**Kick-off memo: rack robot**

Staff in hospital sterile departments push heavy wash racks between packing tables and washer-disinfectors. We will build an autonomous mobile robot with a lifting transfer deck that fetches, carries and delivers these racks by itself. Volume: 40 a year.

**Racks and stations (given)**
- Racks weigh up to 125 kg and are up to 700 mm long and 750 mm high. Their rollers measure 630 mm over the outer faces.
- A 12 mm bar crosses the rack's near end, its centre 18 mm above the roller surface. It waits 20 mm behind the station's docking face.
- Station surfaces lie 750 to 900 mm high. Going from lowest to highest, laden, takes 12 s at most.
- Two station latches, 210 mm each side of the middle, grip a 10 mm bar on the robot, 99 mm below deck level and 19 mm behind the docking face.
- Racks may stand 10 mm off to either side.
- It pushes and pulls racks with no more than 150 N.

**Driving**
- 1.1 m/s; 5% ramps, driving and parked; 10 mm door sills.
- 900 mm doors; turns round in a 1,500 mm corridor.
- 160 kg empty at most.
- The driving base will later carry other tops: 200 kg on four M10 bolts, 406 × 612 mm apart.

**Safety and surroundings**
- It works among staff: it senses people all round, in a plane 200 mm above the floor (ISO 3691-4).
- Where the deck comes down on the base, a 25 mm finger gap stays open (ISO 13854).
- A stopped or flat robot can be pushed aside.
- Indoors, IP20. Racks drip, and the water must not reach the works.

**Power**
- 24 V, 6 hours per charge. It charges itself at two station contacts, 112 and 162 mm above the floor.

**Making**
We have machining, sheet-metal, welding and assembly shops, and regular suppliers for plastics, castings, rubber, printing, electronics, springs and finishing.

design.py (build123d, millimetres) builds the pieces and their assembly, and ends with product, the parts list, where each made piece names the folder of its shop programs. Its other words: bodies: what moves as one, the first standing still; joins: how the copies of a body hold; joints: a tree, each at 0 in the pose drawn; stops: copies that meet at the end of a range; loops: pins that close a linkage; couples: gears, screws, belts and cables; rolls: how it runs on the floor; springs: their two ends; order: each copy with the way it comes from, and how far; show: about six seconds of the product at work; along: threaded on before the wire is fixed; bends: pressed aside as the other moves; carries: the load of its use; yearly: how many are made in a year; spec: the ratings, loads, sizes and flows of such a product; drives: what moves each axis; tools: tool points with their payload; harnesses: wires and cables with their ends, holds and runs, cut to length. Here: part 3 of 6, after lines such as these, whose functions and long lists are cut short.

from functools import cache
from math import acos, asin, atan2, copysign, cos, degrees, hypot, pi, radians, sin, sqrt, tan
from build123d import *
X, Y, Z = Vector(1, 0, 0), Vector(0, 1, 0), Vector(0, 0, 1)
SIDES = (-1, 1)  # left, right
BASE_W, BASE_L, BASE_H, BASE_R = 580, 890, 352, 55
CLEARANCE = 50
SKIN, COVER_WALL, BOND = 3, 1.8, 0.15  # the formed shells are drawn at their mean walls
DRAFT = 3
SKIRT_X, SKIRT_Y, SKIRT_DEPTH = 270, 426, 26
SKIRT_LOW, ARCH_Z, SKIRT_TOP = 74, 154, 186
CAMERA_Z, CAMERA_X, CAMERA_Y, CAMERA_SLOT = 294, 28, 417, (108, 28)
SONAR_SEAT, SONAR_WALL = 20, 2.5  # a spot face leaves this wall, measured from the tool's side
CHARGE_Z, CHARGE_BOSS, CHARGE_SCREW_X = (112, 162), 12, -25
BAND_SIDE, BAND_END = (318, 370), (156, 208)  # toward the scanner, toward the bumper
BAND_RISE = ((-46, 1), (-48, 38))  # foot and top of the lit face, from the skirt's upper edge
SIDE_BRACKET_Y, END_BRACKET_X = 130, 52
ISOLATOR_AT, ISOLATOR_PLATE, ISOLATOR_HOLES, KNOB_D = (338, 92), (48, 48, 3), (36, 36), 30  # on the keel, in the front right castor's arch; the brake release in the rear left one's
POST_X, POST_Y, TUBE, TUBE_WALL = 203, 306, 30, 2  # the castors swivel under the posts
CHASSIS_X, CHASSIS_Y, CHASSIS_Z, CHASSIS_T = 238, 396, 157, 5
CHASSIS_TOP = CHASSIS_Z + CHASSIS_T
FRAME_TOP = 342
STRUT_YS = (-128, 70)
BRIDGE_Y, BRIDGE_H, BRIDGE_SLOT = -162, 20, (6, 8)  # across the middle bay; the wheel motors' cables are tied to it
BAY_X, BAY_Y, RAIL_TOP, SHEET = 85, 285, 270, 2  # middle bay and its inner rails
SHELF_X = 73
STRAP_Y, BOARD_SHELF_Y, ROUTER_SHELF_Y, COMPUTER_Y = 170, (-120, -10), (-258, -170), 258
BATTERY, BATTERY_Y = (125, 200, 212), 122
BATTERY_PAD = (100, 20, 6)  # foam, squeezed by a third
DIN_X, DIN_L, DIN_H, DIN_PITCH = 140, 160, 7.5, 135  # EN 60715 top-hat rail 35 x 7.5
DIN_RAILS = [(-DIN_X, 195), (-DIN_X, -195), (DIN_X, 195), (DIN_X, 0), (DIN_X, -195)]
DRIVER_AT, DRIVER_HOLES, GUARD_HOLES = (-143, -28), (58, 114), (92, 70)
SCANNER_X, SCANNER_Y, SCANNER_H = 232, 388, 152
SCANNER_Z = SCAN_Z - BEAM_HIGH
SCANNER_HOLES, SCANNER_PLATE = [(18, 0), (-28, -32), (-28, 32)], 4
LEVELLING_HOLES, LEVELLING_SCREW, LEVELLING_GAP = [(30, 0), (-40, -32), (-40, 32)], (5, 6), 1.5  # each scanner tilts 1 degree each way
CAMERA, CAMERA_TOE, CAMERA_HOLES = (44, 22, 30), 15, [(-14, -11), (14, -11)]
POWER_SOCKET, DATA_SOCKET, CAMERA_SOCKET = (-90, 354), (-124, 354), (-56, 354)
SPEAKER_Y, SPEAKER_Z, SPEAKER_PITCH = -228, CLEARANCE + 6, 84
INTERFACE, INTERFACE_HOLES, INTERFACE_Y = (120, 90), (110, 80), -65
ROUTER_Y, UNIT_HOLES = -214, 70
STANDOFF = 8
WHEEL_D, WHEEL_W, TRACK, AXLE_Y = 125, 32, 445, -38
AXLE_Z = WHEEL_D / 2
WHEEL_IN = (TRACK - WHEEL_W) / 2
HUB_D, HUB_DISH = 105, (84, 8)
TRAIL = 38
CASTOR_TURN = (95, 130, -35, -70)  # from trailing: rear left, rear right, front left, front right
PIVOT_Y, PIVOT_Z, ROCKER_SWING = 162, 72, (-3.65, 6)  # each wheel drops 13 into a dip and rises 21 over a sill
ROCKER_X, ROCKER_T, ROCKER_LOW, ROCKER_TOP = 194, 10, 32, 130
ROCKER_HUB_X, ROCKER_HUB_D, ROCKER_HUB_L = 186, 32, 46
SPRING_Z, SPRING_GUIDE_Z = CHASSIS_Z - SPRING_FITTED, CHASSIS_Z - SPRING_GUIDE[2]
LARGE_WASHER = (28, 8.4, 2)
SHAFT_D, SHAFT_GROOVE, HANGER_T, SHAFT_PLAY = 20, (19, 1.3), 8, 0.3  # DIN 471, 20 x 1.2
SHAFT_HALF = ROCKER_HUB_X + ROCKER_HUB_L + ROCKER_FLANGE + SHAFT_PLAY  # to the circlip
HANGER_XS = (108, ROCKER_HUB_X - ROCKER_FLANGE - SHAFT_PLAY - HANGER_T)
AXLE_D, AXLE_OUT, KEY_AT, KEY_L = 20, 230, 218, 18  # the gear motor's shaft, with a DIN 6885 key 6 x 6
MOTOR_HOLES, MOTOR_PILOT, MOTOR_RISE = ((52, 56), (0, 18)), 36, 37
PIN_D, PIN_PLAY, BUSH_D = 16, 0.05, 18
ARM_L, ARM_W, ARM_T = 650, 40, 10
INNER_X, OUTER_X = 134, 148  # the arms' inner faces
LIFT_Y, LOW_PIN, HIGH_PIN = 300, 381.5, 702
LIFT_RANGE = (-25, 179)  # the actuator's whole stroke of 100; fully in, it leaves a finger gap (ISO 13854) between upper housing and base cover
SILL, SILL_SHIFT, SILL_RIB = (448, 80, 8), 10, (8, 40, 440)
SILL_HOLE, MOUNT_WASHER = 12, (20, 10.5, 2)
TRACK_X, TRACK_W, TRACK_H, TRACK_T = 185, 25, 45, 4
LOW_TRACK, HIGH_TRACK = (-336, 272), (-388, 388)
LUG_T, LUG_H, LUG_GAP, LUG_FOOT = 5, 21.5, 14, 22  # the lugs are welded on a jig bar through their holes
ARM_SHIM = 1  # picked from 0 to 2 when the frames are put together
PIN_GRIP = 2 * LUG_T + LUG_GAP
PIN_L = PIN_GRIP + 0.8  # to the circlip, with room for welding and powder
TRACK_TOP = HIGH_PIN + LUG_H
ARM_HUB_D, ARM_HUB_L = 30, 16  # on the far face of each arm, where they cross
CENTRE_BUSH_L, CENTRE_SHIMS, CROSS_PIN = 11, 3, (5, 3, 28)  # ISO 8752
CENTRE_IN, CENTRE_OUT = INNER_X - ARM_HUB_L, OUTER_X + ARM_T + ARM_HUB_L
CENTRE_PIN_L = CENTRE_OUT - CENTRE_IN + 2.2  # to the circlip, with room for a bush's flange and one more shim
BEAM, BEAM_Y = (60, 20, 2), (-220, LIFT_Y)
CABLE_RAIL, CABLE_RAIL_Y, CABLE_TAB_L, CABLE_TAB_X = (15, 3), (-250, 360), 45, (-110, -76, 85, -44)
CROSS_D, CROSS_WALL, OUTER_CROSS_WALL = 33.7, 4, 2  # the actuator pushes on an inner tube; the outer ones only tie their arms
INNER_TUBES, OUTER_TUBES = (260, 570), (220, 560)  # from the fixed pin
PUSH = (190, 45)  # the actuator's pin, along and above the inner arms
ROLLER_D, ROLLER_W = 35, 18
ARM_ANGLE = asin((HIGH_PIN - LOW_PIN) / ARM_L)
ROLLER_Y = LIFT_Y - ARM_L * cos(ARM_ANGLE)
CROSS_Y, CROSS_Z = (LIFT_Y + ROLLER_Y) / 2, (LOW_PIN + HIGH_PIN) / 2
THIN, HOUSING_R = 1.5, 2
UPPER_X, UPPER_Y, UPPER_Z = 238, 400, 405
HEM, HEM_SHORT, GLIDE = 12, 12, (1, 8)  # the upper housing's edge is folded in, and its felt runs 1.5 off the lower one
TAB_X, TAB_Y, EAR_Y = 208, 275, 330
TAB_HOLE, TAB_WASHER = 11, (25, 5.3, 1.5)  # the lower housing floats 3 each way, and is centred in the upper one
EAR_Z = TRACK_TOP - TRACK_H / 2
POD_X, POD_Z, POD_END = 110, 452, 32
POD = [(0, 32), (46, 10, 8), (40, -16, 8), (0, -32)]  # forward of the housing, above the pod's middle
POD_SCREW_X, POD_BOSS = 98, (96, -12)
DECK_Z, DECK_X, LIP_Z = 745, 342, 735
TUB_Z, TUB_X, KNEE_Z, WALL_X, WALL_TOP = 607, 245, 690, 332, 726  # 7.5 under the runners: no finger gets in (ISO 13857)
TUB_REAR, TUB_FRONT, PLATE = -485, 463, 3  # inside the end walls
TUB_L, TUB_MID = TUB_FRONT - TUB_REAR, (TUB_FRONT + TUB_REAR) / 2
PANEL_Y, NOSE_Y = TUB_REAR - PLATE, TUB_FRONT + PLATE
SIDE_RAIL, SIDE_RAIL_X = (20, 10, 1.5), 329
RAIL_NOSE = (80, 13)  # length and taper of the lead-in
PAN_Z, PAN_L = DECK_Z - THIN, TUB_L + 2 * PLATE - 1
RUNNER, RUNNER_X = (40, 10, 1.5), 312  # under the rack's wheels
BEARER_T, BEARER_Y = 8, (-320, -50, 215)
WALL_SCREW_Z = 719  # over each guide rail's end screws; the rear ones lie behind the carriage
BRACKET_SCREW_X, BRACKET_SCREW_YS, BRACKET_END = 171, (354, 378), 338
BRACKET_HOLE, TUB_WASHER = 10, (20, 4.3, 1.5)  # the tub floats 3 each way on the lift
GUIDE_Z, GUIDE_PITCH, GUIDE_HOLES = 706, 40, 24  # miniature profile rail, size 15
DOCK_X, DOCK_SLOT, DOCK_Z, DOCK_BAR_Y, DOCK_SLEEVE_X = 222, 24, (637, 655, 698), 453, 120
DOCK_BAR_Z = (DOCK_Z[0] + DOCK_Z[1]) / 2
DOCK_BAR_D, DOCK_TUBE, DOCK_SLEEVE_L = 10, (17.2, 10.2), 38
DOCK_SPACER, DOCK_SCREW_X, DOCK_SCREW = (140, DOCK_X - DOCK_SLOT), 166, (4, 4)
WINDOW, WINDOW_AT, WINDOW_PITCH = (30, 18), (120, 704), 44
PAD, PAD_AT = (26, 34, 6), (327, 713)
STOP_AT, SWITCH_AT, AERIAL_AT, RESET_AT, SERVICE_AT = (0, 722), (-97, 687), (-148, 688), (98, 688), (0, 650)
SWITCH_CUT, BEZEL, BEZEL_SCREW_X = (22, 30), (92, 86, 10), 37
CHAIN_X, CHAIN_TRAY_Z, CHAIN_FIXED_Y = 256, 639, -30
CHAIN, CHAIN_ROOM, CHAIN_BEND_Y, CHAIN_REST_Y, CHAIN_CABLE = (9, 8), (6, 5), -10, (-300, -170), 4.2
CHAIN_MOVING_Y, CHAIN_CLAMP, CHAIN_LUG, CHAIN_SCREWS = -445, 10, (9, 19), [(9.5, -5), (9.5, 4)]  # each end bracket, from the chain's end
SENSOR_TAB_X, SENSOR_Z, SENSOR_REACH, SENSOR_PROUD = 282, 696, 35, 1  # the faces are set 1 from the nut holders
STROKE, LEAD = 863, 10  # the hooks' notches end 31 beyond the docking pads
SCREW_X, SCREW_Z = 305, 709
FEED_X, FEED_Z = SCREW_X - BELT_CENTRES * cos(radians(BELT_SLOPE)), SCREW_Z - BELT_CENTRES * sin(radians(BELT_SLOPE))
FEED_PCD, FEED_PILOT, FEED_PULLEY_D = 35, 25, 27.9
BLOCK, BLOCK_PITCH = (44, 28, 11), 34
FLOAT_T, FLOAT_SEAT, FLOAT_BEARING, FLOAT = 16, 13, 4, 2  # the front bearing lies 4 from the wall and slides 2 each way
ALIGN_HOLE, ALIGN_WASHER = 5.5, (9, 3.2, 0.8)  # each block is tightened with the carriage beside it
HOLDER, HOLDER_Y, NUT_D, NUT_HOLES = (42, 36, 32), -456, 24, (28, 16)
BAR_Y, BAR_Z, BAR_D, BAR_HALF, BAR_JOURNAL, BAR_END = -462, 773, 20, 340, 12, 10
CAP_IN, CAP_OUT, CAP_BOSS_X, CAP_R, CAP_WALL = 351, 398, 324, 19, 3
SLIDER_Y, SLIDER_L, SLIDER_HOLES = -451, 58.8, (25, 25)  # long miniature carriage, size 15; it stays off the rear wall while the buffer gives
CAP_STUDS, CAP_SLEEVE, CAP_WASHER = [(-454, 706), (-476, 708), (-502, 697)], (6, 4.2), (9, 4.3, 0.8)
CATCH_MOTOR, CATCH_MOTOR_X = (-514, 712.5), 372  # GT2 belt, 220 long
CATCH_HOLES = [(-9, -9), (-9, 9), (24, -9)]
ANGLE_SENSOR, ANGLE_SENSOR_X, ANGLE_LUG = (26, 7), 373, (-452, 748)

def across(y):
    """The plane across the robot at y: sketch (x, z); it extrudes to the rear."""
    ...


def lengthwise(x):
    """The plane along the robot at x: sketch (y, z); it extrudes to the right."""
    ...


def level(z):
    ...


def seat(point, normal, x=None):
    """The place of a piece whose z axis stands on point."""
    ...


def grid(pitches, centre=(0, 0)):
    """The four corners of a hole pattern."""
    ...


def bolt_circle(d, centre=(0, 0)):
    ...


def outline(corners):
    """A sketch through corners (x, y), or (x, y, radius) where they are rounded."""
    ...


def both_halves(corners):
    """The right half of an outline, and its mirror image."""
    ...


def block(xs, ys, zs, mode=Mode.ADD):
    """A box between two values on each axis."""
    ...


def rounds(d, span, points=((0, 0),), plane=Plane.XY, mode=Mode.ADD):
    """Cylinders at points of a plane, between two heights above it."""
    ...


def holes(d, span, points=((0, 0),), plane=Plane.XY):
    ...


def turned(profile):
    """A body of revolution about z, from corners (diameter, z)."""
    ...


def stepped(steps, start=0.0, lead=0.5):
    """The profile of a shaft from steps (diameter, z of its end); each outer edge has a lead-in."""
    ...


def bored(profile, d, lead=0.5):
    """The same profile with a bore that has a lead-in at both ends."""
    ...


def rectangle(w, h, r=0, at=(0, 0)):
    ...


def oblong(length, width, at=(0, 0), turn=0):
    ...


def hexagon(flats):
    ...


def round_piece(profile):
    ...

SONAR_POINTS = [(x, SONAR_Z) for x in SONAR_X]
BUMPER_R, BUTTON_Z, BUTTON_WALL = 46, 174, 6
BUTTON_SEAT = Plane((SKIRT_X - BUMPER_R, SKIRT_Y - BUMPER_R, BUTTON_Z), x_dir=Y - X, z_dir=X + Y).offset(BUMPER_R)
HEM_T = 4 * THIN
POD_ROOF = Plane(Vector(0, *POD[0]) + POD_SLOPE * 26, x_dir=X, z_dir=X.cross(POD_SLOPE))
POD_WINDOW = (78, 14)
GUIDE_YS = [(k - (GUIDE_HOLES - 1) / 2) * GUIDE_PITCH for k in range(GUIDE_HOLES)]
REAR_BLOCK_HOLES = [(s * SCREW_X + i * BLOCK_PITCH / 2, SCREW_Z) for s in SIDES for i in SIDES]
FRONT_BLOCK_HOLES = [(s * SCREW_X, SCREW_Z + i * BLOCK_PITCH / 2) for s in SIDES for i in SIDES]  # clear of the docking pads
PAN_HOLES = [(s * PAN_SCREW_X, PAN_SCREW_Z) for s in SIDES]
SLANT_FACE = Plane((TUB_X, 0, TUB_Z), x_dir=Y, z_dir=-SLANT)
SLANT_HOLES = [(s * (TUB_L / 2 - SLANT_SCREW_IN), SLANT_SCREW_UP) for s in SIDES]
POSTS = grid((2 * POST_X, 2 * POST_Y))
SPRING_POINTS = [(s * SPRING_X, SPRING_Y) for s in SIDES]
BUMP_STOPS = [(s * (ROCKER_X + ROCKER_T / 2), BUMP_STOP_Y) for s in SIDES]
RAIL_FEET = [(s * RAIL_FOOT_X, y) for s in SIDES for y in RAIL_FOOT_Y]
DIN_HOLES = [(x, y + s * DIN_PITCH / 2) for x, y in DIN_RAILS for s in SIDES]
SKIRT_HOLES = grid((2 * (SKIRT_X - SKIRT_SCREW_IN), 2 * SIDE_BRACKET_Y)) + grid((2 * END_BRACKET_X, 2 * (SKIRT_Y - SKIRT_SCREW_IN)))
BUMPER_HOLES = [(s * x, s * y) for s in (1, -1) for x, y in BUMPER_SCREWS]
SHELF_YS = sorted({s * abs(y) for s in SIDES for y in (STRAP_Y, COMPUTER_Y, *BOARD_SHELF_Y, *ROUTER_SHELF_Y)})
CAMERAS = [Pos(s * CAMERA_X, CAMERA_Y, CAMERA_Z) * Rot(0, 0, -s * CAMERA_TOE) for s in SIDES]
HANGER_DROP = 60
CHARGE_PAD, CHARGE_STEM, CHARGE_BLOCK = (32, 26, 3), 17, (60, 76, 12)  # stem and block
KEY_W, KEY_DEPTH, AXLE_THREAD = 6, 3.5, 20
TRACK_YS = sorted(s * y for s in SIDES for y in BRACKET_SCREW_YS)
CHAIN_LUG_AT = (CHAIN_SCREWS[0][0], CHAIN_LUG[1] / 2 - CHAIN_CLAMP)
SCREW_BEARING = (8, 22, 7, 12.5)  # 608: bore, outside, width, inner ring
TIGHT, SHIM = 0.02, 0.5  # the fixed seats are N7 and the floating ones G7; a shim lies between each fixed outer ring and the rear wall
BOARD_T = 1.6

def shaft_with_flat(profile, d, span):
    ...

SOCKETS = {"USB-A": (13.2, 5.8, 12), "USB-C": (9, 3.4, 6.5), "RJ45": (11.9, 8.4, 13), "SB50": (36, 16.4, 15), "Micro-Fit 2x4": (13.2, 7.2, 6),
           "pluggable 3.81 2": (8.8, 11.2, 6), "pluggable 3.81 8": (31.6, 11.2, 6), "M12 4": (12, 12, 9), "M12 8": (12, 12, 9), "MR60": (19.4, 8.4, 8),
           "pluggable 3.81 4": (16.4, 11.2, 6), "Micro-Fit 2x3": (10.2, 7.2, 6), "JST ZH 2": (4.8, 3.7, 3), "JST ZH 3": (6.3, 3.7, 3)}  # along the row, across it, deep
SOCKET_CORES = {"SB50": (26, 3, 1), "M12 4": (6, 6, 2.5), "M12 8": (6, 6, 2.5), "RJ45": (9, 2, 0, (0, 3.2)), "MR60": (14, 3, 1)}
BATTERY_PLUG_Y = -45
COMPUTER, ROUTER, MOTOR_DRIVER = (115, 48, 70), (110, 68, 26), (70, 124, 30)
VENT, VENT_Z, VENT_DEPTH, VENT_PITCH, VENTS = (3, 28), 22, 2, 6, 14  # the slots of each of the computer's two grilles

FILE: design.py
PORTS = {  # kind, mouth, way out and row of each socket
    "Battery": {"out": ("SB50", (0, BATTERY_PLUG_Y, BATTERY[2] + 11), -X, Y)},
    "Computer": {"left camera": ("USB-A", (-12, 24, 58), Y, X), "right camera": ("USB-A", (12, 24, 58), Y, X), "top camera": ("USB-A", (-42, 24, 45), Y, X),
                 "network": ("RJ45", (-40, 8, 70), Z, Y), "interface": ("USB-A", (-18, -4, 70), Z, Y), "drives": ("USB-A", (0, -12, 70), Z, Y),
                 "supply": ("pluggable 3.81 2", (40, 0, 70), Z, Y)},
    "Router": {"computer": ("RJ45", (-55, 20, 13), -X, Y), "module": ("RJ45", (-55, 0, 13), -X, Y), "front scanner": ("RJ45", (-55, -20, 13), -X, Y),
               "safety": ("RJ45", (-5, -34, 13), -Y, X), "rear scanner": ("RJ45", (30, -34, 13), -Y, X), "supply": ("pluggable 3.81 2", (55, 16, 13), X, Y)},
    "Motor controller": {"Left feedback": ("Micro-Fit 2x4", (34, -7, 19), X, Z), "Right feedback": ("Micro-Fit 2x4", (34, 7, 19), X, Z),
                         "Left phases": ("MR60", (34, -24, 19), X, Y), "Right phases": ("MR60", (34, 24, 19), X, Y),
                         "computer": ("USB-C", (-24, -51, 21), -Y, X), "brake": ("pluggable 3.81 2", (-8, -51, 20), -Y, X)},
    "Safety controller": {"front scanner": ("pluggable 3.81 8", (0, 45, 72), Y, X), "rear scanner": ("pluggable 3.81 8", (-20, -45, 72), -Y, X),
                          "network": ("RJ45", (-30, -45, 32), -Y, X), "brakes": ("pluggable 3.81 4", (20, -45, 32), -Y, X),
                          "Left wheel": ("Micro-Fit 2x3", (-46, 20, 30), -X, Z), "Right wheel": ("Micro-Fit 2x3", (-46, 0, 30), -X, Z)},
    "Scanner": {"out": ("M12 8", (-54, -24, 90), -X, Y), "network": ("M12 4", (-54, -24, 120), -X, Y)},
    "Depth camera": {"out": ("USB-C", (0, -CAMERA[1], 0), -Y, X)},
    "Catch motor": {"out": ("JST ZH 2", (18, 14, 12), Y, X)},
    "Angle sensor": {"out": ("JST ZH 3", (0, -10, ANGLE_SENSOR[1]), Z, X)},
}


def sockets(name):
    for kind, at, out, row in PORTS.get(name, {}).values():
        w, h, depth = SOCKETS[kind]
        mouth = Plane(at, x_dir=row, z_dir=out)
        if w == h:
            holes(w, (-depth, 0), plane=mouth)
        else:
            extrude(mouth * rectangle(w, h), -depth, mode=Mode.SUBTRACT)
        if kind in SOCKET_CORES:
            extrude(mouth * rectangle(*SOCKET_CORES[kind]), -depth)


def case(name, size):
    with BuildPart() as piece:
        extrude(rectangle(*size[:2], 4), size[2])
        chamfer(piece.edges().group_by(Axis.Z)[0] + piece.edges().group_by(Axis.Z)[-1], 1.5)
        holes(4, (0, 8), [(s * UNIT_HOLES / 2, 0) for s in SIDES])
        sockets(name)
    return piece.part


def make_computer():
    """Its fan draws through the grille toward the battery, and blows out in front, under the sockets."""
    with BuildPart() as piece:
        add(case("Computer", COMPUTER))
        with BuildSketch(*[across(s * COMPUTER[1] / 2) for s in SIDES]):
            with Locations((0, VENT_Z)), GridLocations(VENT_PITCH, 0, VENTS, 1):
                Rectangle(*VENT)
        extrude(amount=VENT_DEPTH, both=True, mode=Mode.SUBTRACT)
    return piece.part


def make_battery():
    with BuildPart() as piece:
        extrude(rectangle(*BATTERY[:2], 8), BATTERY[2])
        chamfer(piece.edges().group_by(Axis.Z)[0] + piece.edges().group_by(Axis.Z)[-1], 1.5)
        block((0, 48), (BATTERY_PLUG_Y - 21, BATTERY_PLUG_Y + 21), (BATTERY[2], BATTERY[2] + 22))
        sockets("Battery")
    return piece.part


def make_battery_pad():
    with BuildPart() as piece:
        extrude(rectangle(*BATTERY_PAD[:2]), BATTERY_PAD[2])
    return piece.part


def make_motor_controller():
    w, l, h = MOTOR_DRIVER
    with BuildPart() as piece:
        extrude(rectangle(w, l, 3), 3)
        extrude(rectangle(w - 2, l - 22, 3), h)
        holes(4.5, (0, 3), grid(DRIVER_HOLES))
        sockets("Motor controller")
    return piece.part


def make_speaker():
    with BuildPart() as piece:
        extrude(oblong(SPEAKER_PITCH + 14, 30), 2)
        turned([(0, 8), (56, 0), (66, 0), (66, 3), (36, 18), (42, 18), (42, 30), (0, 30)])
        holes(3.5, (0, 2), [(s * SPEAKER_PITCH / 2, 0) for s in SIDES])
    return piece.part


def make_din_rail():
    half = [(13.5, 0), (13.5, DIN_H - 1), (17.5, DIN_H - 1), (17.5, DIN_H), (12.5, DIN_H), (12.5, 1)]
    with BuildPart() as piece:
        extrude(across(0) * outline(both_halves(half)), DIN_L / 2, both=True)
        holes(5.5, (0, 1), [(0, s * DIN_PITCH / 2) for s in SIDES])
    return piece.part


# On the DIN rails: across, along the rail, height of the terminals, height in all, and the number of poles or slices
DIN_UNITS = {"Breaker": (85, 36, 44, 68, 2), "Charge module": (85, 36, 44, 68, 1), "Fuse terminal": (60, 10, 36, 50, 1), "Main relay": (85, 36, 44, 62, 1), "Contactor": (78, 45, 58, 86, 3),
             "Converter": (90, 56, 88, 100, 1), "Terminal row": (72, 144, 36, 44, 12), "Safety controller": (92, 90, 92, 114, 4)}


def din_unit(name):
    """z = 0 lies on the rail; two sprung hooks catch under its edges."""
    w, l, low, high, slices = DIN_UNITS[name]
    half = [(17.6, 0), (17.6, -1.1), (17, -1.1), (17.8, -3), (19.5, -3), (19.5, 0), (w / 2, 0), (w / 2, low), (22, low), (22, high)]
    with BuildPart() as piece:
        extrude(across(0) * outline(both_halves(half)), l / 2, both=True)
        for k in range(slices):
            y = (k + 0.5) * l / slices - l / 2
            block((-9, 9), (y - 4, y + 4), (high, high + 4))
        sockets(name)
    return piece.part


def light_strip(length):
    with BuildPart() as piece:
        block((-5, 5), (-length / 2, length / 2), (0, 2.5))
    return piece.part


def panel_socket(thread, flange, nose):
    """A round connector: its flange on z = 0, its thread below."""
    with BuildPart() as piece:
        rounds(thread, (-14, 0))
        extrude(hexagon(flange), 3)
        rounds(nose, (3, 16))
        holes(nose - 3, (5, 16))
        rounds(nose - 7, (5, 16))
    return piece.part


# ---------------------------------------------------------------- bought units of the module


def push_point(rise=0):
    """(y, z) of the actuator's upper pin, with the deck so far above where it is drawn."""
    angle = asin((HIGH_PIN + rise - LOW_PIN) / ARM_L)
    return LIFT_Y - PUSH[0] * cos(angle) - PUSH[1] * sin(angle), HIGH_PIN + rise - PUSH[0] * sin(angle) + PUSH[1] * cos(angle)


def actuator_length(rise=0):
    y, z = push_point(rise)
    return hypot(y - LIFT_Y, z - LOW_PIN)


ROD_RANGE = [actuator_length(rise) - actuator_length() for rise in LIFT_RANGE]
ROD_L, PISTON_L, ACTUATOR_TUBE, ACTUATOR_MOTOR = 210, 30, 242, (-50, 170)
FOOT_EYE_L, ROD_EYE_L = 60, 70  # the rod's flat eye keeps its shoulder clear of the push levers at the top of the lift


def actuator_eye(toward, length):
    root = (length + 2) * toward
    extrude(across(0) * outline([(-16, -15 * toward, 14), (16, -15 * toward, 14), (10, root), (-10, root)]), LUG_GAP / 2 - 0.5, both=True)
    holes(PIN_D + 0.05, (-LUG_GAP, LUG_GAP), plane=across(0))


def make_actuator_housing():
    """From the lower pin along z: worm gear case, then tube and motor side by side."""
    floor = actuator_length() - ROD_L + ROD_RANGE[0]
    with BuildPart() as piece:
        extrude(level(34) * oblong(102, 52, (ACTUATOR_MOTOR[0] / 2, 0)), 46)
        rounds(40, (80, ACTUATOR_TUBE))
        rounds(48, (80, ACTUATOR_MOTOR[1]), [(ACTUATOR_MOTOR[0], 0)])
        actuator_eye(1, FOOT_EYE_L)
        holes(32.1, (floor, floor + PISTON_L + ROD_RANGE[1] - ROD_RANGE[0]))
        holes(25.1, (floor, ACTUATOR_TUBE))
    return piece.part


def make_actuator_rod():
    with BuildPart() as piece:
        rounds(25, (-ROD_L, -ROD_EYE_L))
        rounds(32, (-ROD_L, PISTON_L - ROD_L))
        actuator_eye(-1, ROD_EYE_L)
    return piece.part


def make_roller_stud():
    return round_piece(stepped([(PIN_D, 0), (26, 0.9), (20, ROLLER_W + 1.1), (26, ROLLER_W + 2)], -32.5, 0.2))


def make_roller_ring():
    return round_piece(bored(stepped([(ROLLER_D, ROLLER_W + 1)], 1), 20.06, 0.2))


def make_guide_rail():
    """Its foot on z = 0, along y, with a raceway in each flank."""
    half, points = TUB_L / 2 - 1, [(0, y) for y in GUIDE_YS]
    with BuildPart() as piece:
        extrude(across(0) * outline(both_halves([(7.5, 0), (7.5, 5.5), (6.3, 7), (7.5, 8.5), (7.5, 10)])), half, both=True)
        holes(3.5, (0, 10), points)
        holes(6, (5.5, 10), points)
    return piece.part


def make_guide_slider():
    half = [(7.55, 10.05), (7.55, 8.45), (6.4, 7), (7.55, 5.55), (7.55, 4), (16, 4), (16, 15), (15, 16)]
    with BuildPart() as piece:
        extrude(across(0) * outline(both_halves(half)), SLIDER_L / 2, both=True)
        holes(3, (12, 16), grid(SLIDER_HOLES))
    return piece.part


THREAD_SPAN = (SCREW_BEARING[2] + SHIM, TUB_L - FLOAT_BEARING - SCREW_BEARING[2])
PULLEY_BACK, PULLEY_W = 10, 12  # behind the rear wall's inner face
LOCK_THREAD, END_GROOVE = (-19, -28), (7.6, 0.9)  # M8 x 1, and DIN 471 8 x 0.8
NUT_FLANGE, NUT_L, BUFFER_L = 10, 42, 8  # the rear buffer stands 4 proud of the heads of the nut's screws
SCREW_SEAT = 8.005  # k5


def make_ball_screw():
    """z = 0 lies at the rear wall's inner face. A lock nut clamps pulley and fixed bearing on its rear shoulder; a circlip holds the floating bearing."""
    groove = TUB_L - FLOAT_BEARING
    steps = [(8, 0), (SCREW_SEAT, THREAD_SPAN[0]), (12, THREAD_SPAN[1]), (SCREW_SEAT, groove), (END_GROOVE[0], groove + END_GROOVE[1]), (8, TUB_L - FLOAT)]
    return shaft_with_flat(stepped(steps, LOCK_THREAD[1], 0.3), 8, (-11, -3))


def make_ball_nut():
    with BuildPart() as piece:
        rounds(40, (0, NUT_FLANGE))
        block((-20, 20), (-15, 15), (0, NUT_FLANGE), Mode.INTERSECT)
        rounds(NUT_D - 0.04, (NUT_FLANGE - NUT_L, 0))
        holes(12, (-NUT_L, NUT_FLANGE))
        holes(4.5, (0, NUT_FLANGE), grid(NUT_HOLES))
    return piece.part


FEED_MOTOR_L = 147


def make_transfer_motor():
    with BuildPart() as piece:
        turned(stepped([(36, 18 - FEED_MOTOR_L), (40, -36), (42, 0), (FEED_PILOT, 2)], -FEED_MOTOR_L))
        holes(8.1, (-20, 2))
        holes(4, (-8, 0), bolt_circle(FEED_PCD))
    return piece.part


CATCH_MOTOR_T, CATCH_MOTOR_L = 20, 55


def make_catch_motor():
    """Its shaft leaves the face at z = 0; the motor lies along x."""
    with BuildPart() as piece:
        extrude(rectangle(42, 28, 3, (7, 0)), CATCH_MOTOR_T)
        rounds(20, (28, CATCH_MOTOR_L), [(0, CATCH_MOTOR_T / 2 + 0.5)], Plane.YZ)
        holes(5.1, (0, 14))
        holes(3.6, (0, CATCH_MOTOR_T), CATCH_HOLES)
        sockets("Catch motor")
    return piece.part


ANGLE_REACH = hypot(ANGLE_LUG[0] - BAR_Y, ANGLE_LUG[1] - BAR_Z)
ROTOR_D, ANGLE_LUG_T = 14, 2


def make_angle_sensor():
    """Its rotor is pushed on the catch bar's end; a lug along x keeps the case from turning."""
    with BuildPart() as piece:
        rounds(ANGLE_SENSOR[0], (0, ANGLE_SENSOR[1]))
        extrude(oblong(ANGLE_REACH + 8, 8, (ANGLE_REACH / 2, 0)), ANGLE_LUG_T)
        holes(ROTOR_D + 0.1, (0, ANGLE_SENSOR[1]))
        holes(3.4, (0, ANGLE_LUG_T), [(ANGLE_REACH, 0)])
        sockets("Angle sensor")
    return piece.part


CHAIN_R = (SCREW_Z - CHAIN_TRAY_Z - CHAIN[1] / 2) / 2
NUT_TRAP = 2.6

def make_energy_chain():
    """From its fixed end on the tray forward, round its bend, and back to the carriage."""
    low = SCREW_Z - 2 * CHAIN_R
    with BuildPart() as piece:
        with BuildLine(lengthwise(CHAIN_X)) as way:
            Line((CHAIN_FIXED_Y, low), (CHAIN_BEND_Y, low))
            ThreePointArc((CHAIN_BEND_Y, low), (CHAIN_BEND_Y + CHAIN_R, low + CHAIN_R), (CHAIN_BEND_Y, SCREW_Z))
            Line((CHAIN_BEND_Y, SCREW_Z), (CHAIN_MOVING_Y, SCREW_Z))
        for size, mode in ((CHAIN, Mode.ADD), (CHAIN_ROOM, Mode.SUBTRACT)):
            sweep(across(CHAIN_FIXED_Y) * rectangle(*size, at=(CHAIN_X, low)), way.wire(), mode=mode)
    return piece.part


def make_chain_end():
    """The chain's last link hinges on it at y = 0. Its two screws hold it down and draw its slit shut on the cable."""
    half_w, half_h = CHAIN[0] / 2, CHAIN[1] / 2
    with BuildPart() as piece:
        block((-half_w, CHAIN_LUG_AT[0]), (-CHAIN_CLAMP, 0), (-half_h, half_h))
        extrude(rectangle(*CHAIN_LUG, 2, CHAIN_LUG_AT), half_h, both=True)
        extrude(across(0) * oblong(CHAIN_ROOM[0], CHAIN_CABLE - 0.2), CHAIN_CLAMP, mode=Mode.SUBTRACT)
        block((0, 2 * CHAIN_LUG_AT[0]), (-CHAIN_CLAMP, CHAIN_LUG[1]), (-0.2, 0.2), Mode.SUBTRACT)
        holes(3.2, (-half_h, half_h), CHAIN_SCREWS)
        for at in CHAIN_SCREWS:
            extrude(level(-half_h) * Pos(*at) * hexagon(5.6), NUT_TRAP, mode=Mode.SUBTRACT)
    return piece.part


SENSOR_L = 26


def barrel_sensor(proud):
    """z = 0 is the face of the 3 mm plate that it is screwed through; its lock nut bears on the back."""
    with BuildPart() as piece:
        rounds(8, (proud - SENSOR_L, proud))
        extrude(level(-PLATE) * hexagon(13), -4)
    return piece.part


def window_unit():
    """A sensor whose face fills a window of the front wall; z = 0 lies inside the wall."""
    with BuildPart() as piece:
        extrude(level(PLATE - 0.5) * rectangle(WINDOW[0] - 1, WINDOW[1] - 1, 2), -26)
        extrude(rectangle(WINDOW_PITCH + 9, WINDOW[1] + 2, 3), -3)
        holes(3.4, (-3, 0), [(s * WINDOW_PITCH / 2, 0) for s in SIDES])
    return piece.part


def make_top_camera():
    """z = 0 lies under the pod's roof."""
    with BuildPart() as piece:
        extrude(rectangle(96, 20, 3), -16)
        extrude(rectangle(2 * POD_SCREW_X + 10, 12, 3), -6)
        extrude(oblong(POD_WINDOW[0] - 1, POD_WINDOW[1] - 1), SKIN - 0.5)
        holes(3, (-6, 0), [(s * POD_SCREW_X, 0) for s in SIDES])
    return piece.part


def make_stop_body():
    with BuildPart() as piece:
        turned([(0, -40), (21, -40), (21, -14), (22, -14), (22, 0), (30, 0), (30, 22, 2), (0, 22)])
        holes(14.1, (4, 22))
    return piece.part


def make_stop_head():
    return round_piece([(0, 9), (14, 9), (14, 27), (26, 27), (33, 34), (33, 48, 6), (0, 50)])


def push_button():
    return round_piece([(0, -28), (15, -28), (15, -14), (16, -14), (16, 0), (19, 0), (17, 2.5), (12.5, 2.5), (12.5, 1.8), (0, 1.8)])


def make_rocker_switch():
    w, h = SWITCH_CUT[0] / 2 - 0.1, SWITCH_CUT[1] / 2 - 0.1
    with BuildPart() as piece:
        extrude(rectangle(27, 38, 4), 4)
        extrude(rectangle(2 * w, 2 * h, 1), -20)
        extrude(Plane.YZ * outline([(-13, 4), (13, 4), (13, 10), (0, 6.5), (-13, 6)]), 9, both=True)
        extrude(Plane.YZ * outline(both_halves([(h + 0.6, -PLATE - 0.1), (h, -12)])), 4, both=True)
    return piece.part


def make_aerial():
    """A knuckle aerial on a bulkhead socket; it leans 18 degrees to the right."""
    with BuildPart() as piece:
        turned([(0, -12), (8, -12), (8, 0), (12, 0), (12, 12), (10, 14), (10, 38, 4), (0, 38)])
        with Locations(Pos(0, 0, 31) * Rot(0, 0, -18) * Rot(-90, 0, 0) * Pos(0, 0, 39)):
            Cone(4.5, 3.2, 78)
    return piece.part


# ---------------------------------------------------------------- where each copy lies

HERE, HALF_TURN = [Location()], [Rot(0, 0, 0), Rot(0, 0, 180)]


def upright(points, z):
    return [Pos(x, y, z) for x, y in points]


def hanging(points, z):
    return [seat((x, y, z), -Z, X) for x, y in points]


def facing(points, y, way):
    """At (x, z) in the plane across y, with z forward (1) or rearward (-1) and y up."""
    return [seat((x, y, z), Y * way, X * -way) for x, z in points]


def outward(x, y, z):
    """Left and right, with z away from the middle and y up."""
    return [seat((s * x, y, z), X * s, Y * s) for s in SIDES]


def inward(x, y, z):
    return [seat((s * x, y, z), X * -s, Y * -s) for s in SIDES]


def plates(xs, t, y, z, heading=Y):
    """Plates t thick that stand along the robot, left and right, their inner faces at xs."""
    return [seat((x if s > 0 else -x - t, y, z), X, heading) for s in SIDES for x in xs]


def on_each(places, points, z=0):
    return [place * Pos(*p, z) for place in places for p in points]


def on_axle(x):
    return outward(x, AXLE_Y, AXLE_Z)


def both(x, z):
    return [(-x, z), (x, z)]


def on_din(x, *ys):
    return [Pos(x, y, CHASSIS_TOP + DIN_H) for y in ys]


OUTER_WAY, INNER_WAY = Vector(0, -cos(ARM_ANGLE), sin(ARM_ANGLE)), Vector(0, -cos(ARM_ANGLE), -sin(ARM_ANGLE))
LOW_PIVOT, HIGH_PIVOT, PUSH_PIVOT = Vector(0, LIFT_Y, LOW_PIN), Vector(0, LIFT_Y, HIGH_PIN), Vector(0, *push_point())
TAB_TUBE = LOW_PIVOT + OUTER_WAY * OUTER_TUBES[0]
PUSH_TUBE = HIGH_PIVOT + INNER_WAY * INNER_TUBES[0]
ROD_WAY = (PUSH_PIVOT - LOW_PIVOT).normalized()
ARM_SIDE = (PIN_GRIP - ARM_T) / 2  # from an arm's face to the outside of its lug
PINS = [*outward(OUTER_X - ARM_SIDE, LIFT_Y, LOW_PIN), *outward(INNER_X - ARM_SIDE, LIFT_Y, HIGH_PIN),
        seat(LOW_PIVOT - X * PIN_GRIP / 2, X, Y), seat(PUSH_PIVOT - X * PIN_GRIP / 2, X, Y)]
CENTRE_PINS = inward(CENTRE_OUT, CROSS_Y, CROSS_Z)
ROLLERS = outward(OUTER_X + ARM_T, ROLLER_Y, LOW_PIN) + outward(OUTER_X + ARM_T, ROLLER_Y, HIGH_PIN)
CASTORS = [Pos(x, y, CHASSIS_Z) * Rot(0, 0, turn) for (x, y), turn in zip(POSTS, CASTOR_TURN)]
CASTOR_AXLES = [fork * seat((0, -TRAIL, AXLE_Z - CHASSIS_Z), X, Y) for fork in CASTORS]
SCANNERS = [turn * Pos(-SCANNER_X, SCANNER_Y, SCANNER_Z) * Rot(0, 0, 135) for turn in HALF_TURN]
SIDE_BANDS = [turn * seat((SKIRT_X, BAND_SIDE[1], SKIRT_TOP + BOND), -Y, X) for turn in HALF_TURN]
END_BANDS = [turn * seat((-BAND_END[0], SKIRT_Y, SKIRT_TOP + BOND), X, Y) for turn in HALF_TURN]
BAND_FOOT = Vector(BAND_RISE[0][0], (-BAND_RISE[0][0] - SKIRT_DEPTH) * tan(radians(DRAFT)))
BAND_UP = (Vector(BAND_RISE[1]) - BAND_FOOT).normalized()
STRIP_L = (660, 340)
SCREWS_XZ, FEEDS_XZ = both(SCREW_X, SCREW_Z), both(FEED_X, FEED_Z)
HOLDERS = facing(SCREWS_XZ, HOLDER_Y, -1)
CHAIN_ENDS = [Pos(CHAIN_X, CHAIN_FIXED_Y, SCREW_Z - 2 * CHAIN_R), Pos(CHAIN_X, CHAIN_MOVING_Y, SCREW_Z)]
SCREW_BEARINGS = facing(SCREWS_XZ, TUB_REAR + SHIM, 1) + facing(SCREWS_XZ, TUB_FRONT - FLOAT_BEARING, -1)
BLOCK_WASHERS = facing(REAR_BLOCK_HOLES, PANEL_Y, -1) + facing(FRONT_BLOCK_HOLES, TUB_FRONT - FLOAT_T, -1)
FRONT_BUFFER_L = TUB_FRONT - FLOAT_T - (HOLDER_Y - NUT_FLANGE + NUT_L + STROKE)
SENSOR_TABS = [(-1, TUB_REAR, 1), (-1, TUB_FRONT, -1), (1, TUB_REAR, 1)]  # left home, away, right home: side, wall and way from it
STUDS = [seat((s * (CAP_IN - PLATE), *p), X * s, Y) for s in SIDES for p in CAP_STUDS]
ISOLATOR = seat((BAY_X - SHEET, *ISOLATOR_AT), X, Y)
RELEASE = HALF_TURN[1] * ISOLATOR
ANGLE_SEAT = seat((ANGLE_SENSOR_X, BAR_Y, BAR_Z), X, (0, ANGLE_LUG[0] - BAR_Y, ANGLE_LUG[1] - BAR_Z))
POD_AT = Pos(0, UPPER_Y, POD_Z)
CATCH_WAY = Vector(0, BAR_Y - CATCH_MOTOR[0], BAR_Z - CATCH_MOTOR[1])
CATCH_BELT_X = CAP_IN + CAP_WALL + 7
SHELF_TOP, SILL_TOP, BELLY_FLOOR = RAIL_TOP + SHEET, BASE_H + SILL[2], CLEARANCE + SHEET
SOCKET_Z = FRAME_TOP - 4
SONAR_Y = SKIRT_Y - SKIN + SONAR_WALL
TAB_POINTS, TUB_POINTS = grid((2 * TAB_X, 2 * TAB_Y)), [p for y in TRACK_YS for p in both(BRACKET_SCREW_X, y)]


def strips(bands, length):
    """Behind the middle of each band's face."""
    return [band * seat(BAND_FOOT + BAND_UP * 20 + Z * length / 2, Z.cross(BAND_UP), BAND_UP) for band in bands]


AT = {
    # Frame
    "Chassis plate": [Pos(0, 0, CHASSIS_Z)],
    "Belly tray": HERE,
    "Battery cradle": [Pos(0, BATTERY_Y, BELLY_FLOOR)],
    "Cable bridge": [across(BRIDGE_Y).location * Pos(0, CHASSIS_TOP + BRIDGE_H / 2)],
    "Castor boss": upright(POSTS, CHASSIS_Z),
    "Post": upright(POSTS, CHASSIS_TOP),
    "Strut": upright([(s * POST_X, y) for s in SIDES for y in STRUT_YS], CHASSIS_TOP),
    "Long tube": facing(both(POST_X, FRAME_TOP - TUBE / 2), TUBE / 2 - POST_Y, 1),
    "End tube": [seat((TUBE / 2 - POST_X, s * POST_Y, FRAME_TOP - TUBE / 2), X, Y) for s in SIDES],
    "Mount cone": upright(POSTS, FRAME_TOP),
    "Scanner plate": [turn * Pos(0, 0, SCANNER_Z + SCANNER_H + LEVELLING_GAP) for turn in HALF_TURN],
    "Shaft hanger": plates(HANGER_XS, HANGER_T, PIVOT_Y, PIVOT_Z),
    "Camera bracket": [Pos(0, 0, CAMERA_Z + CAMERA[2] / 2)],
    "Socket plate": [Pos(0, 0, SOCKET_Z - PLATE)],
    # Castors
    "Castor stem": upright(POSTS, CHASSIS_Z),
    "Castor fork": CASTORS,
    "Castor wheel": CASTOR_AXLES,
    "Castor tread": CASTOR_AXLES,
    # Wheel drives
    "Rocker shaft": outward(0, PIVOT_Y, PIVOT_Z),
    "Left rocker": plates([ROCKER_X], ROCKER_T, 0, 0)[:1],
    "Right rocker": plates([ROCKER_X], ROCKER_T, 0, 0)[1:],
    "Rocker hub": outward(ROCKER_HUB_X, PIVOT_Y, PIVOT_Z),
    "Spring seat": [Pos(*at, SPRING_Z - ROCKER_T) * turn for at, turn in zip(SPRING_POINTS, HALF_TURN[::-1])],
    "Rocker bush": inward(ROCKER_HUB_X, PIVOT_Y, PIVOT_Z) + outward(ROCKER_HUB_X + ROCKER_HUB_L, PIVOT_Y, PIVOT_Z),
    "Shaft circlip": outward(SHAFT_HALF + 0.05, PIVOT_Y, PIVOT_Z),
    "Wheel motor": on_axle(ROCKER_X),
    "Wheel motor shaft": on_axle(0),
    "Wheel motor screw": on_each(on_axle(ROCKER_X + ROCKER_T), grid(*MOTOR_HOLES)),
    "Hub key": on_each(on_axle(KEY_AT), [(AXLE_D / 2 - KEY_DEPTH, 0)]),
    "Wheel hub": on_axle(WHEEL_IN),
    "Tyre": on_axle(WHEEL_IN),
    "Wheel washer": on_axle(WHEEL_IN + WHEEL_W - HUB_DISH[1]),
    "Wheel screw": on_axle(WHEEL_IN + WHEEL_W - HUB_DISH[1] + LARGE_WASHER[2]),
    "Bump stop": upright(BUMP_STOPS, CHASSIS_Z),
    "Wheel spring": upright(SPRING_POINTS, SPRING_Z),
    "Spring guide": upright(SPRING_POINTS, SPRING_GUIDE_Z),
    "Guide washer": hanging(SPRING_POINTS, SPRING_GUIDE_Z),
    "Guide bolt": hanging(SPRING_POINTS, SPRING_GUIDE_Z - LARGE_WASHER[2]),
    "Guide nut": upright(SPRING_POINTS, CHASSIS_TOP),
    # Bays
    "Inner rail": HALF_TURN[::-1],
    "Clinch nut": hanging([(s * SHELF_X, y) for s in SIDES for y in SHELF_YS], RAIL_TOP - SHEET),
    "Inner rail screw": upright(RAIL_FEET, CHASSIS_TOP + SHEET),
    "DIN rail": upright(DIN_RAILS, CHASSIS_TOP),
    "DIN rail screw": upright(DIN_HOLES, CHASSIS_TOP + 1),
    "Isolator body": [ISOLATOR],
    "Isolator knob": [ISOLATOR],
    "Isolator plate": [ISOLATOR * Pos(0, 0, SHEET)],
    "Isolator screw": on_each([ISOLATOR], grid(ISOLATOR_HOLES), SHEET + ISOLATOR_PLATE[2]),
    "Release body": [RELEASE],
    "Release knob": [RELEASE],
    "Release plate": [RELEASE * Pos(0, 0, SHEET)],
    "Release screw": on_each([RELEASE], grid(ISOLATOR_HOLES), SHEET + ISOLATOR_PLATE[2]),
    "Breaker": on_din(-DIN_X, 250),
    "Charge module": on_din(-DIN_X, 200),
    "Fuse terminal": on_din(-DIN_X, 168),
    "Main relay": on_din(-DIN_X, 140),
    "Contactor": on_din(-DIN_X, -225, -160),
    "Converter": on_din(DIN_X, 200),
    "Terminal row": on_din(DIN_X, 0),
    "Safety controller": on_din(DIN_X, -200),
    "Motor controller": upright([DRIVER_AT], CHASSIS_TOP),
    "Motor controller screw": upright(grid(DRIVER_HOLES, DRIVER_AT), CHASSIS_TOP + 3),
    "Driver guard": upright([DRIVER_AT], CHASSIS_TOP),
    "Guard screw": upright(grid(GUARD_HOLES, DRIVER_AT), CHASSIS_TOP + THIN),
    "Speaker standoff": upright(both(SPEAKER_PITCH / 2, SPEAKER_Y), CLEARANCE),
    "Speaker": [Pos(0, SPEAKER_Y, SPEAKER_Z)],
    "Speaker screw": upright(both(SPEAKER_PITCH / 2, SPEAKER_Y), SPEAKER_Z + 2),
    "Battery": [Pos(0, BATTERY_Y, BELLY_FLOOR + SHEET)],
    "Battery strap": [Pos(0, 0, RAIL_TOP)],
    "Battery pad": hanging([(0, STRAP_Y)], RAIL_TOP),
    "Board shelf": [Pos(0, 0, RAIL_TOP)],
    "Router shelf": [Pos(0, 0, RAIL_TOP)],
    "Computer hanger": [Pos(0, COMPUTER_Y, RAIL_TOP)],
    "Shelf screw": upright([p for y in (STRAP_Y, COMPUTER_Y, *BOARD_SHELF_Y, *ROUTER_SHELF_Y) for p in both(SHELF_X, y)], SHELF_TOP),
    "Computer": [Pos(0, COMPUTER_Y, SHELF_TOP - HANGER_DROP)],
    "Computer screw": hanging(both(UNIT_HOLES / 2, COMPUTER_Y), RAIL_TOP - HANGER_DROP),
    "Router": [Pos(0, ROUTER_Y, SHELF_TOP)],
    "Router screw": hanging(both(UNIT_HOLES / 2, ROUTER_Y), RAIL_TOP),
    "Interface standoff": upright(grid(INTERFACE_HOLES, (0, INTERFACE_Y)), RAIL_TOP),
    "Interface board": [Pos(0, INTERFACE_Y, RAIL_TOP + STANDOFF)],
    "Interface screw": upright(grid(INTERFACE_HOLES, (0, INTERFACE_Y)), RAIL_TOP + STANDOFF + BOARD_T),
    "Scanner": SCANNERS,
    "Scanner screw": on_each(SCANNERS, SCANNER_HOLES, SCANNER_H + LEVELLING_GAP + SCANNER_PLATE),
    "Levelling screw": on_each(SCANNERS, LEVELLING_HOLES, SCANNER_H + LEVELLING_SCREW[1]),
    "Depth camera": CAMERAS,
    "Camera screw": on_each(CAMERAS, CAMERA_HOLES, CAMERA[2] / 2 + PLATE),
    "Power socket": upright([POWER_SOCKET], SOCKET_Z),
    "Power socket nut": hanging([POWER_SOCKET], SOCKET_Z - PLATE),
    "Data socket": upright([DATA_SOCKET], SOCKET_Z) + facing([SERVICE_AT], PANEL_Y, -1) + upright([CAMERA_SOCKET], SOCKET_Z),
    "Data socket nut": hanging([DATA_SOCKET], SOCKET_Z - PLATE) + facing([SERVICE_AT], TUB_REAR, 1) + hanging([CAMERA_SOCKET], SOCKET_Z - PLATE),
    # Skirts and cover
    "Side skirt": outward(SKIRT_X, 0, 0)[::-1],
    "Front skirt": facing([(0, 0)], SKIRT_Y, 1),
    "Rear skirt": facing([(0, 0)], -SKIRT_Y, -1),
    "Skirt bracket": [Rot(0, 0, turn) * Pos(face, s * apart, CHASSIS_Z) for turn, face, apart in
                      ((0, SKIRT_X, SIDE_BRACKET_Y), (180, SKIRT_X, SIDE_BRACKET_Y), (90, SKIRT_Y, END_BRACKET_X), (270, SKIRT_Y, END_BRACKET_X)) for s in SIDES],
    "Skirt screw": hanging(SKIRT_HOLES, CHASSIS_Z - PLATE),
    "Side light band": SIDE_BANDS,
    "End light band": END_BANDS,
    "Side LED strip": strips(SIDE_BANDS, sum(BAND_SIDE)),
    "End LED strip": strips(END_BANDS, sum(BAND_END)),
    "Ultrasonic sensor": facing(SONAR_POINTS, SONAR_Y, 1),
    "Charging pad": facing([(0, z) for z in CHARGE_Z], SKIRT_Y, -1),
    "Contact block": facing([(0, sum(CHARGE_Z) / 2)], SKIRT_Y - SKIN, 1),
    "Contact screw": facing([(CHARGE_SCREW_X, z) for z in CHARGE_Z], SKIRT_Y, 1),
    "Pad screw": facing([(0, z) for z in CHARGE_Z], SKIRT_Y - CHARGE_STEM, -1),
    "Front bumper": HALF_TURN[:1],
    "Rear bumper": HALF_TURN[1:],
    "Power button": [BUTTON_SEAT.location],
    "Power button nut": [BUTTON_SEAT.location * seat(Z * -BUTTON_WALL, -Z, X)],
    "Bumper screw": hanging(BUMPER_HOLES, CHASSIS_Z),
    "Base cover": HERE,
    # Lift
    "Sill": [turn * Pos(0, 0, BASE_H) for turn in HALF_TURN],
    "Sill rib": [seat((0, LIFT_Y + LUG_FOOT + SILL_RIB[0] / 2, SILL_TOP + SILL_RIB[1] / 2), X, Y)],
    "Mount washer": upright(POSTS, SILL_TOP),
    "Mount bolt": upright(POSTS, SILL_TOP + MOUNT_WASHER[2]),
    "Lower track": [Pos(0, sum(LOW_TRACK) / 2, SILL_TOP + TRACK_H / 2) * turn * Pos(-TRACK_X, 0, 0) for turn in HALF_TURN],
    "Upper track": [Pos(0, 0, EAR_Z) * turn * Pos(-TRACK_X, 0, 0) for turn in HALF_TURN],
    "Lift beam": [seat((-TRACK_X, y, TRACK_TOP + BEAM[1] / 2), X, Y) for y in BEAM_Y],
    "Cable rail": facing([(0, TRACK_TOP - CABLE_RAIL[1] / 2)], CABLE_RAIL_Y[0], 1),
    "Lug": [*plates([OUTER_X - ARM_SIDE, OUTER_X - ARM_SIDE + LUG_T + LUG_GAP, LUG_GAP / 2], LUG_T, LIFT_Y, LOW_PIN),
            *plates([INNER_X - ARM_SIDE, INNER_X - ARM_SIDE + LUG_T + LUG_GAP], LUG_T, LIFT_Y, HIGH_PIN, -Y)],
    "Scissor arm": plates([OUTER_X], ARM_T, LIFT_Y, LOW_PIN, OUTER_WAY) + plates([INNER_X], ARM_T, LIFT_Y, HIGH_PIN, INNER_WAY),
    "Outer cross tube": [seat(LOW_PIVOT + OUTER_WAY * reach - X * OUTER_X, X, Y) for reach in OUTER_TUBES],
    "Inner cross tube": [seat(HIGH_PIVOT + INNER_WAY * reach - X * INNER_X, X, Y) for reach in INNER_TUBES],
    "Cable tab": facing([(x, TAB_TUBE.Z + (CROSS_D + CABLE_RAIL[1]) / 2) for x in CABLE_TAB_X], TAB_TUBE.Y + 8, -1),
    "Push lever": plates([LUG_GAP / 2], LUG_T, PUSH_TUBE.Y, PUSH_TUBE.Z, PUSH_PIVOT - PUSH_TUBE),
    "Pin hub": outward(OUTER_X + ARM_T, CROSS_Y, CROSS_Z),
    "Bush hub": inward(INNER_X, CROSS_Y, CROSS_Z),
    "Arm bush": inward(OUTER_X, LIFT_Y, LOW_PIN) + outward(INNER_X + ARM_T, LIFT_Y, HIGH_PIN),
    "Centre bush": outward(INNER_X + ARM_T, CROSS_Y, CROSS_Z) + inward(CENTRE_IN, CROSS_Y, CROSS_Z),
    "Arm shim": [*inward(OUTER_X - 1, LIFT_Y, LOW_PIN), *outward(INNER_X + ARM_T + 1, LIFT_Y, HIGH_PIN),
                 *[place for k in range(CENTRE_SHIMS) for place in inward(OUTER_X - k * ARM_SHIM, CROSS_Y, CROSS_Z)]],
    "Pivot pin": PINS,
    "Centre pin": CENTRE_PINS,
    "Hub spring pin": upright(both(CENTRE_OUT - ARM_HUB_L / 2, CROSS_Y), CROSS_Z - CROSS_PIN[2] / 2),
    "Pin circlip": on_each(PINS, [(0, 0)], PIN_L + 0.05) + on_each(CENTRE_PINS, [(0, 0)], CENTRE_PIN_L + 0.05),
    "Roller stud": ROLLERS,
    "Roller ring": ROLLERS,
    "Roller spacer": outward(INNER_X + ARM_T, ROLLER_Y, LOW_PIN) + outward(INNER_X, ROLLER_Y, HIGH_PIN),
    "Roller nut": inward(INNER_X, ROLLER_Y, LOW_PIN) + inward(INNER_X, ROLLER_Y, HIGH_PIN),
    "Actuator housing": [seat(LOW_PIVOT, ROD_WAY, X.cross(ROD_WAY))],
    "Actuator rod": [seat(PUSH_PIVOT, ROD_WAY, X.cross(ROD_WAY))],
    # Housings
    "Lower housing half": HALF_TURN,
    "Housing tab": [turn * Pos(TAB_X, s * TAB_Y, SILL_TOP) for turn in HALF_TURN for s in SIDES],
    "Tab washer": upright(TAB_POINTS, SILL_TOP + SHEET),
    "Tab screw": upright(TAB_POINTS, SILL_TOP + SHEET + TAB_WASHER[2]),
    "Front upper housing": HALF_TURN[:1],
    "Rear upper housing": HALF_TURN[1:],
    "Side glide": inward(UPPER_X - HEM_T, 0, UPPER_Z + HEM - 1),
    "End glide": [place for s in SIDES for place in facing([(0, UPPER_Z + HEM - 1)], s * (UPPER_Y - HEM_T), -s)],
    "Housing spacer": outward(TRACK_X, -EAR_Y, EAR_Z) + outward(TRACK_X, EAR_Y, EAR_Z),
    "Spacer screw": inward(TRACK_X - TRACK_T, -EAR_Y, EAR_Z) + inward(TRACK_X - TRACK_T, EAR_Y, EAR_Z),
    "Ear screw": outward(UPPER_X, -EAR_Y, EAR_Z) + outward(UPPER_X, EAR_Y, EAR_Z),
    "Camera pod": [POD_AT],
    "Right pod end": [POD_AT * Pos(POD_X, 0, 0)],
    "Left pod end": [POD_AT * Pos(-POD_X, 0, 0)],
    "Pod screw": facing(both(POD_BOSS[0], POD_Z + POD_BOSS[1]), UPPER_Y - THIN, -1),
    "Top camera": [POD_AT * POD_ROOF.location * Pos(0, 0, -SKIN)],
    "Top camera screw": on_each([POD_AT * POD_ROOF.location], both(POD_SCREW_X, 0)),
    "Cable duct": [POD_AT * Pos(0, 0, POD[0][1])],
    # Tub
    "Tub side": [Pos(0, TUB_MID, 0) * turn for turn in HALF_TURN[::-1]],
    "Slant screw": on_each([Pos(0, TUB_MID, 0) * turn * SLANT_FACE.location for turn in HALF_TURN[::-1]], SLANT_HOLES),
    "Wall screw": [place for s in SIDES for place in outward(WALL_X, TUB_MID + s * GUIDE_YS[-1], WALL_SCREW_Z)],
    "Front wall": facing([(0, 0)], TUB_FRONT, 1),
    "Rear wall": facing([(0, 0)], TUB_REAR, -1),
    "Front floor": [Pos(0, 0, TUB_Z)],
    "Rear floor": [Pos(0, 0, TUB_Z)],
    "Front tub bracket": upright(both(BRACKET_SCREW_X, 0), TRACK_TOP),
    "Rear tub bracket": [place * HALF_TURN[1] for place in upright(both(BRACKET_SCREW_X, 0), TRACK_TOP)],
    "Tub washer": upright(TUB_POINTS, TRACK_TOP + PLATE),
    "Tub screw": upright(TUB_POINTS, TRACK_TOP + PLATE + TUB_WASHER[2]),
    "Controller tray": HERE,
    "Chain tray": HERE,
    "Chain rest": HERE,
    "Sensor tab": [seat((s * SENSOR_TAB_X, y, SENSOR_Z), X * -s, Y * way) for s, y, way in SENSOR_TABS],
    "Docking cheek": plates([DOCK_X + 1], PLATE, 0, 0),
    "Docking bar": [seat((0, DOCK_BAR_Y, DOCK_BAR_Z), X, Y)],
    "Docking sleeve": outward(DOCK_SLEEVE_X - DOCK_SLEEVE_L / 2, DOCK_BAR_Y, DOCK_BAR_Z),
    "Docking spacer": [seat((0, DOCK_BAR_Y, DOCK_BAR_Z), X * s, Y) for s in SIDES],
    "Docking screw": facing(both(DOCK_SCREW_X, DOCK_BAR_Z), DOCK_BAR_Y + DOCK_BAR_D / 2 + DOCK_SCREW[1], 1),
    "Docking pad": facing(both(*PAD_AT), NOSE_Y, 1),
    "Deck pan": [Pos(0, TUB_MID, 0)],
    "Side rail": facing(both(SIDE_RAIL_X, DECK_Z + SIDE_RAIL[1] / 2), TUB_MID - PAN_L / 2, 1),
    "Rail nose": [seat((s * SIDE_RAIL_X, TUB_MID + PAN_L / 2 - RAIL_NOSE[0], DECK_Z + SIDE_RAIL[1] / 2), Z * s, X * s) for s in SIDES],
    "Runner": facing(both(RUNNER_X, PAN_Z - RUNNER[1] / 2), TUB_REAR + 1, 1),
    "Bearer": [seat((0, y + BEARER_T / 2, 0), -Y, X) for y in BEARER_Y],
    "Pan tab": facing(PAN_HOLES, TUB_REAR, 1) + facing(PAN_HOLES, TUB_FRONT, -1),
    "Pan screw": facing(PAN_HOLES, PANEL_Y, -1) + facing(PAN_HOLES, NOSE_Y, 1),
    # Transfer
    "Guide rail": [seat((s * WALL_X, TUB_MID, GUIDE_Z), X * s, Z) for s in SIDES],

    "Guide slider": [seat((s * WALL_X, SLIDER_Y, GUIDE_Z), X * s, Z) for s in SIDES],
    "Guide screw": on_each(outward(WALL_X + 5.5, TUB_MID, GUIDE_Z), [(y, 0) for y in GUIDE_YS]),
    "Bearing block": facing(SCREWS_XZ, TUB_REAR, -1),
    "Floating block": [place * Rot(0, 0, 90) for place in facing(SCREWS_XZ, TUB_FRONT, 1)],
    "Bearing shim": facing(SCREWS_XZ, TUB_REAR, 1),
    "Screw bearing outer": SCREW_BEARINGS,
    "Screw bearing inner": SCREW_BEARINGS,
    "Bearing circlip": facing(SCREWS_XZ, TUB_FRONT - FLOAT_BEARING + 0.05, 1),
    "Block washer": BLOCK_WASHERS,
    "Rear block screw": on_each(BLOCK_WASHERS[:4], [(0, 0)], ALIGN_WASHER[2]),
    "Front block screw": on_each(BLOCK_WASHERS[4:], [(0, 0)], ALIGN_WASHER[2]),
    "Rear buffer": facing(SCREWS_XZ, TUB_REAR + BLOCK[2], 1),
    "Front buffer": facing(SCREWS_XZ, TUB_FRONT - FLOAT_T, -1),
    "Ball screw": facing(SCREWS_XZ, TUB_REAR, 1),
    "Ball nut": HOLDERS,
    "Nut holder": HOLDERS,
    "Ball nut screw": on_each(HOLDERS, grid(NUT_HOLES), NUT_FLANGE),
    "Left carriage bracket": HERE,
    "Right carriage bracket": HERE,
    "Slider screw": on_each(outward(CAP_IN, SLIDER_Y, GUIDE_Z), grid(SLIDER_HOLES)),
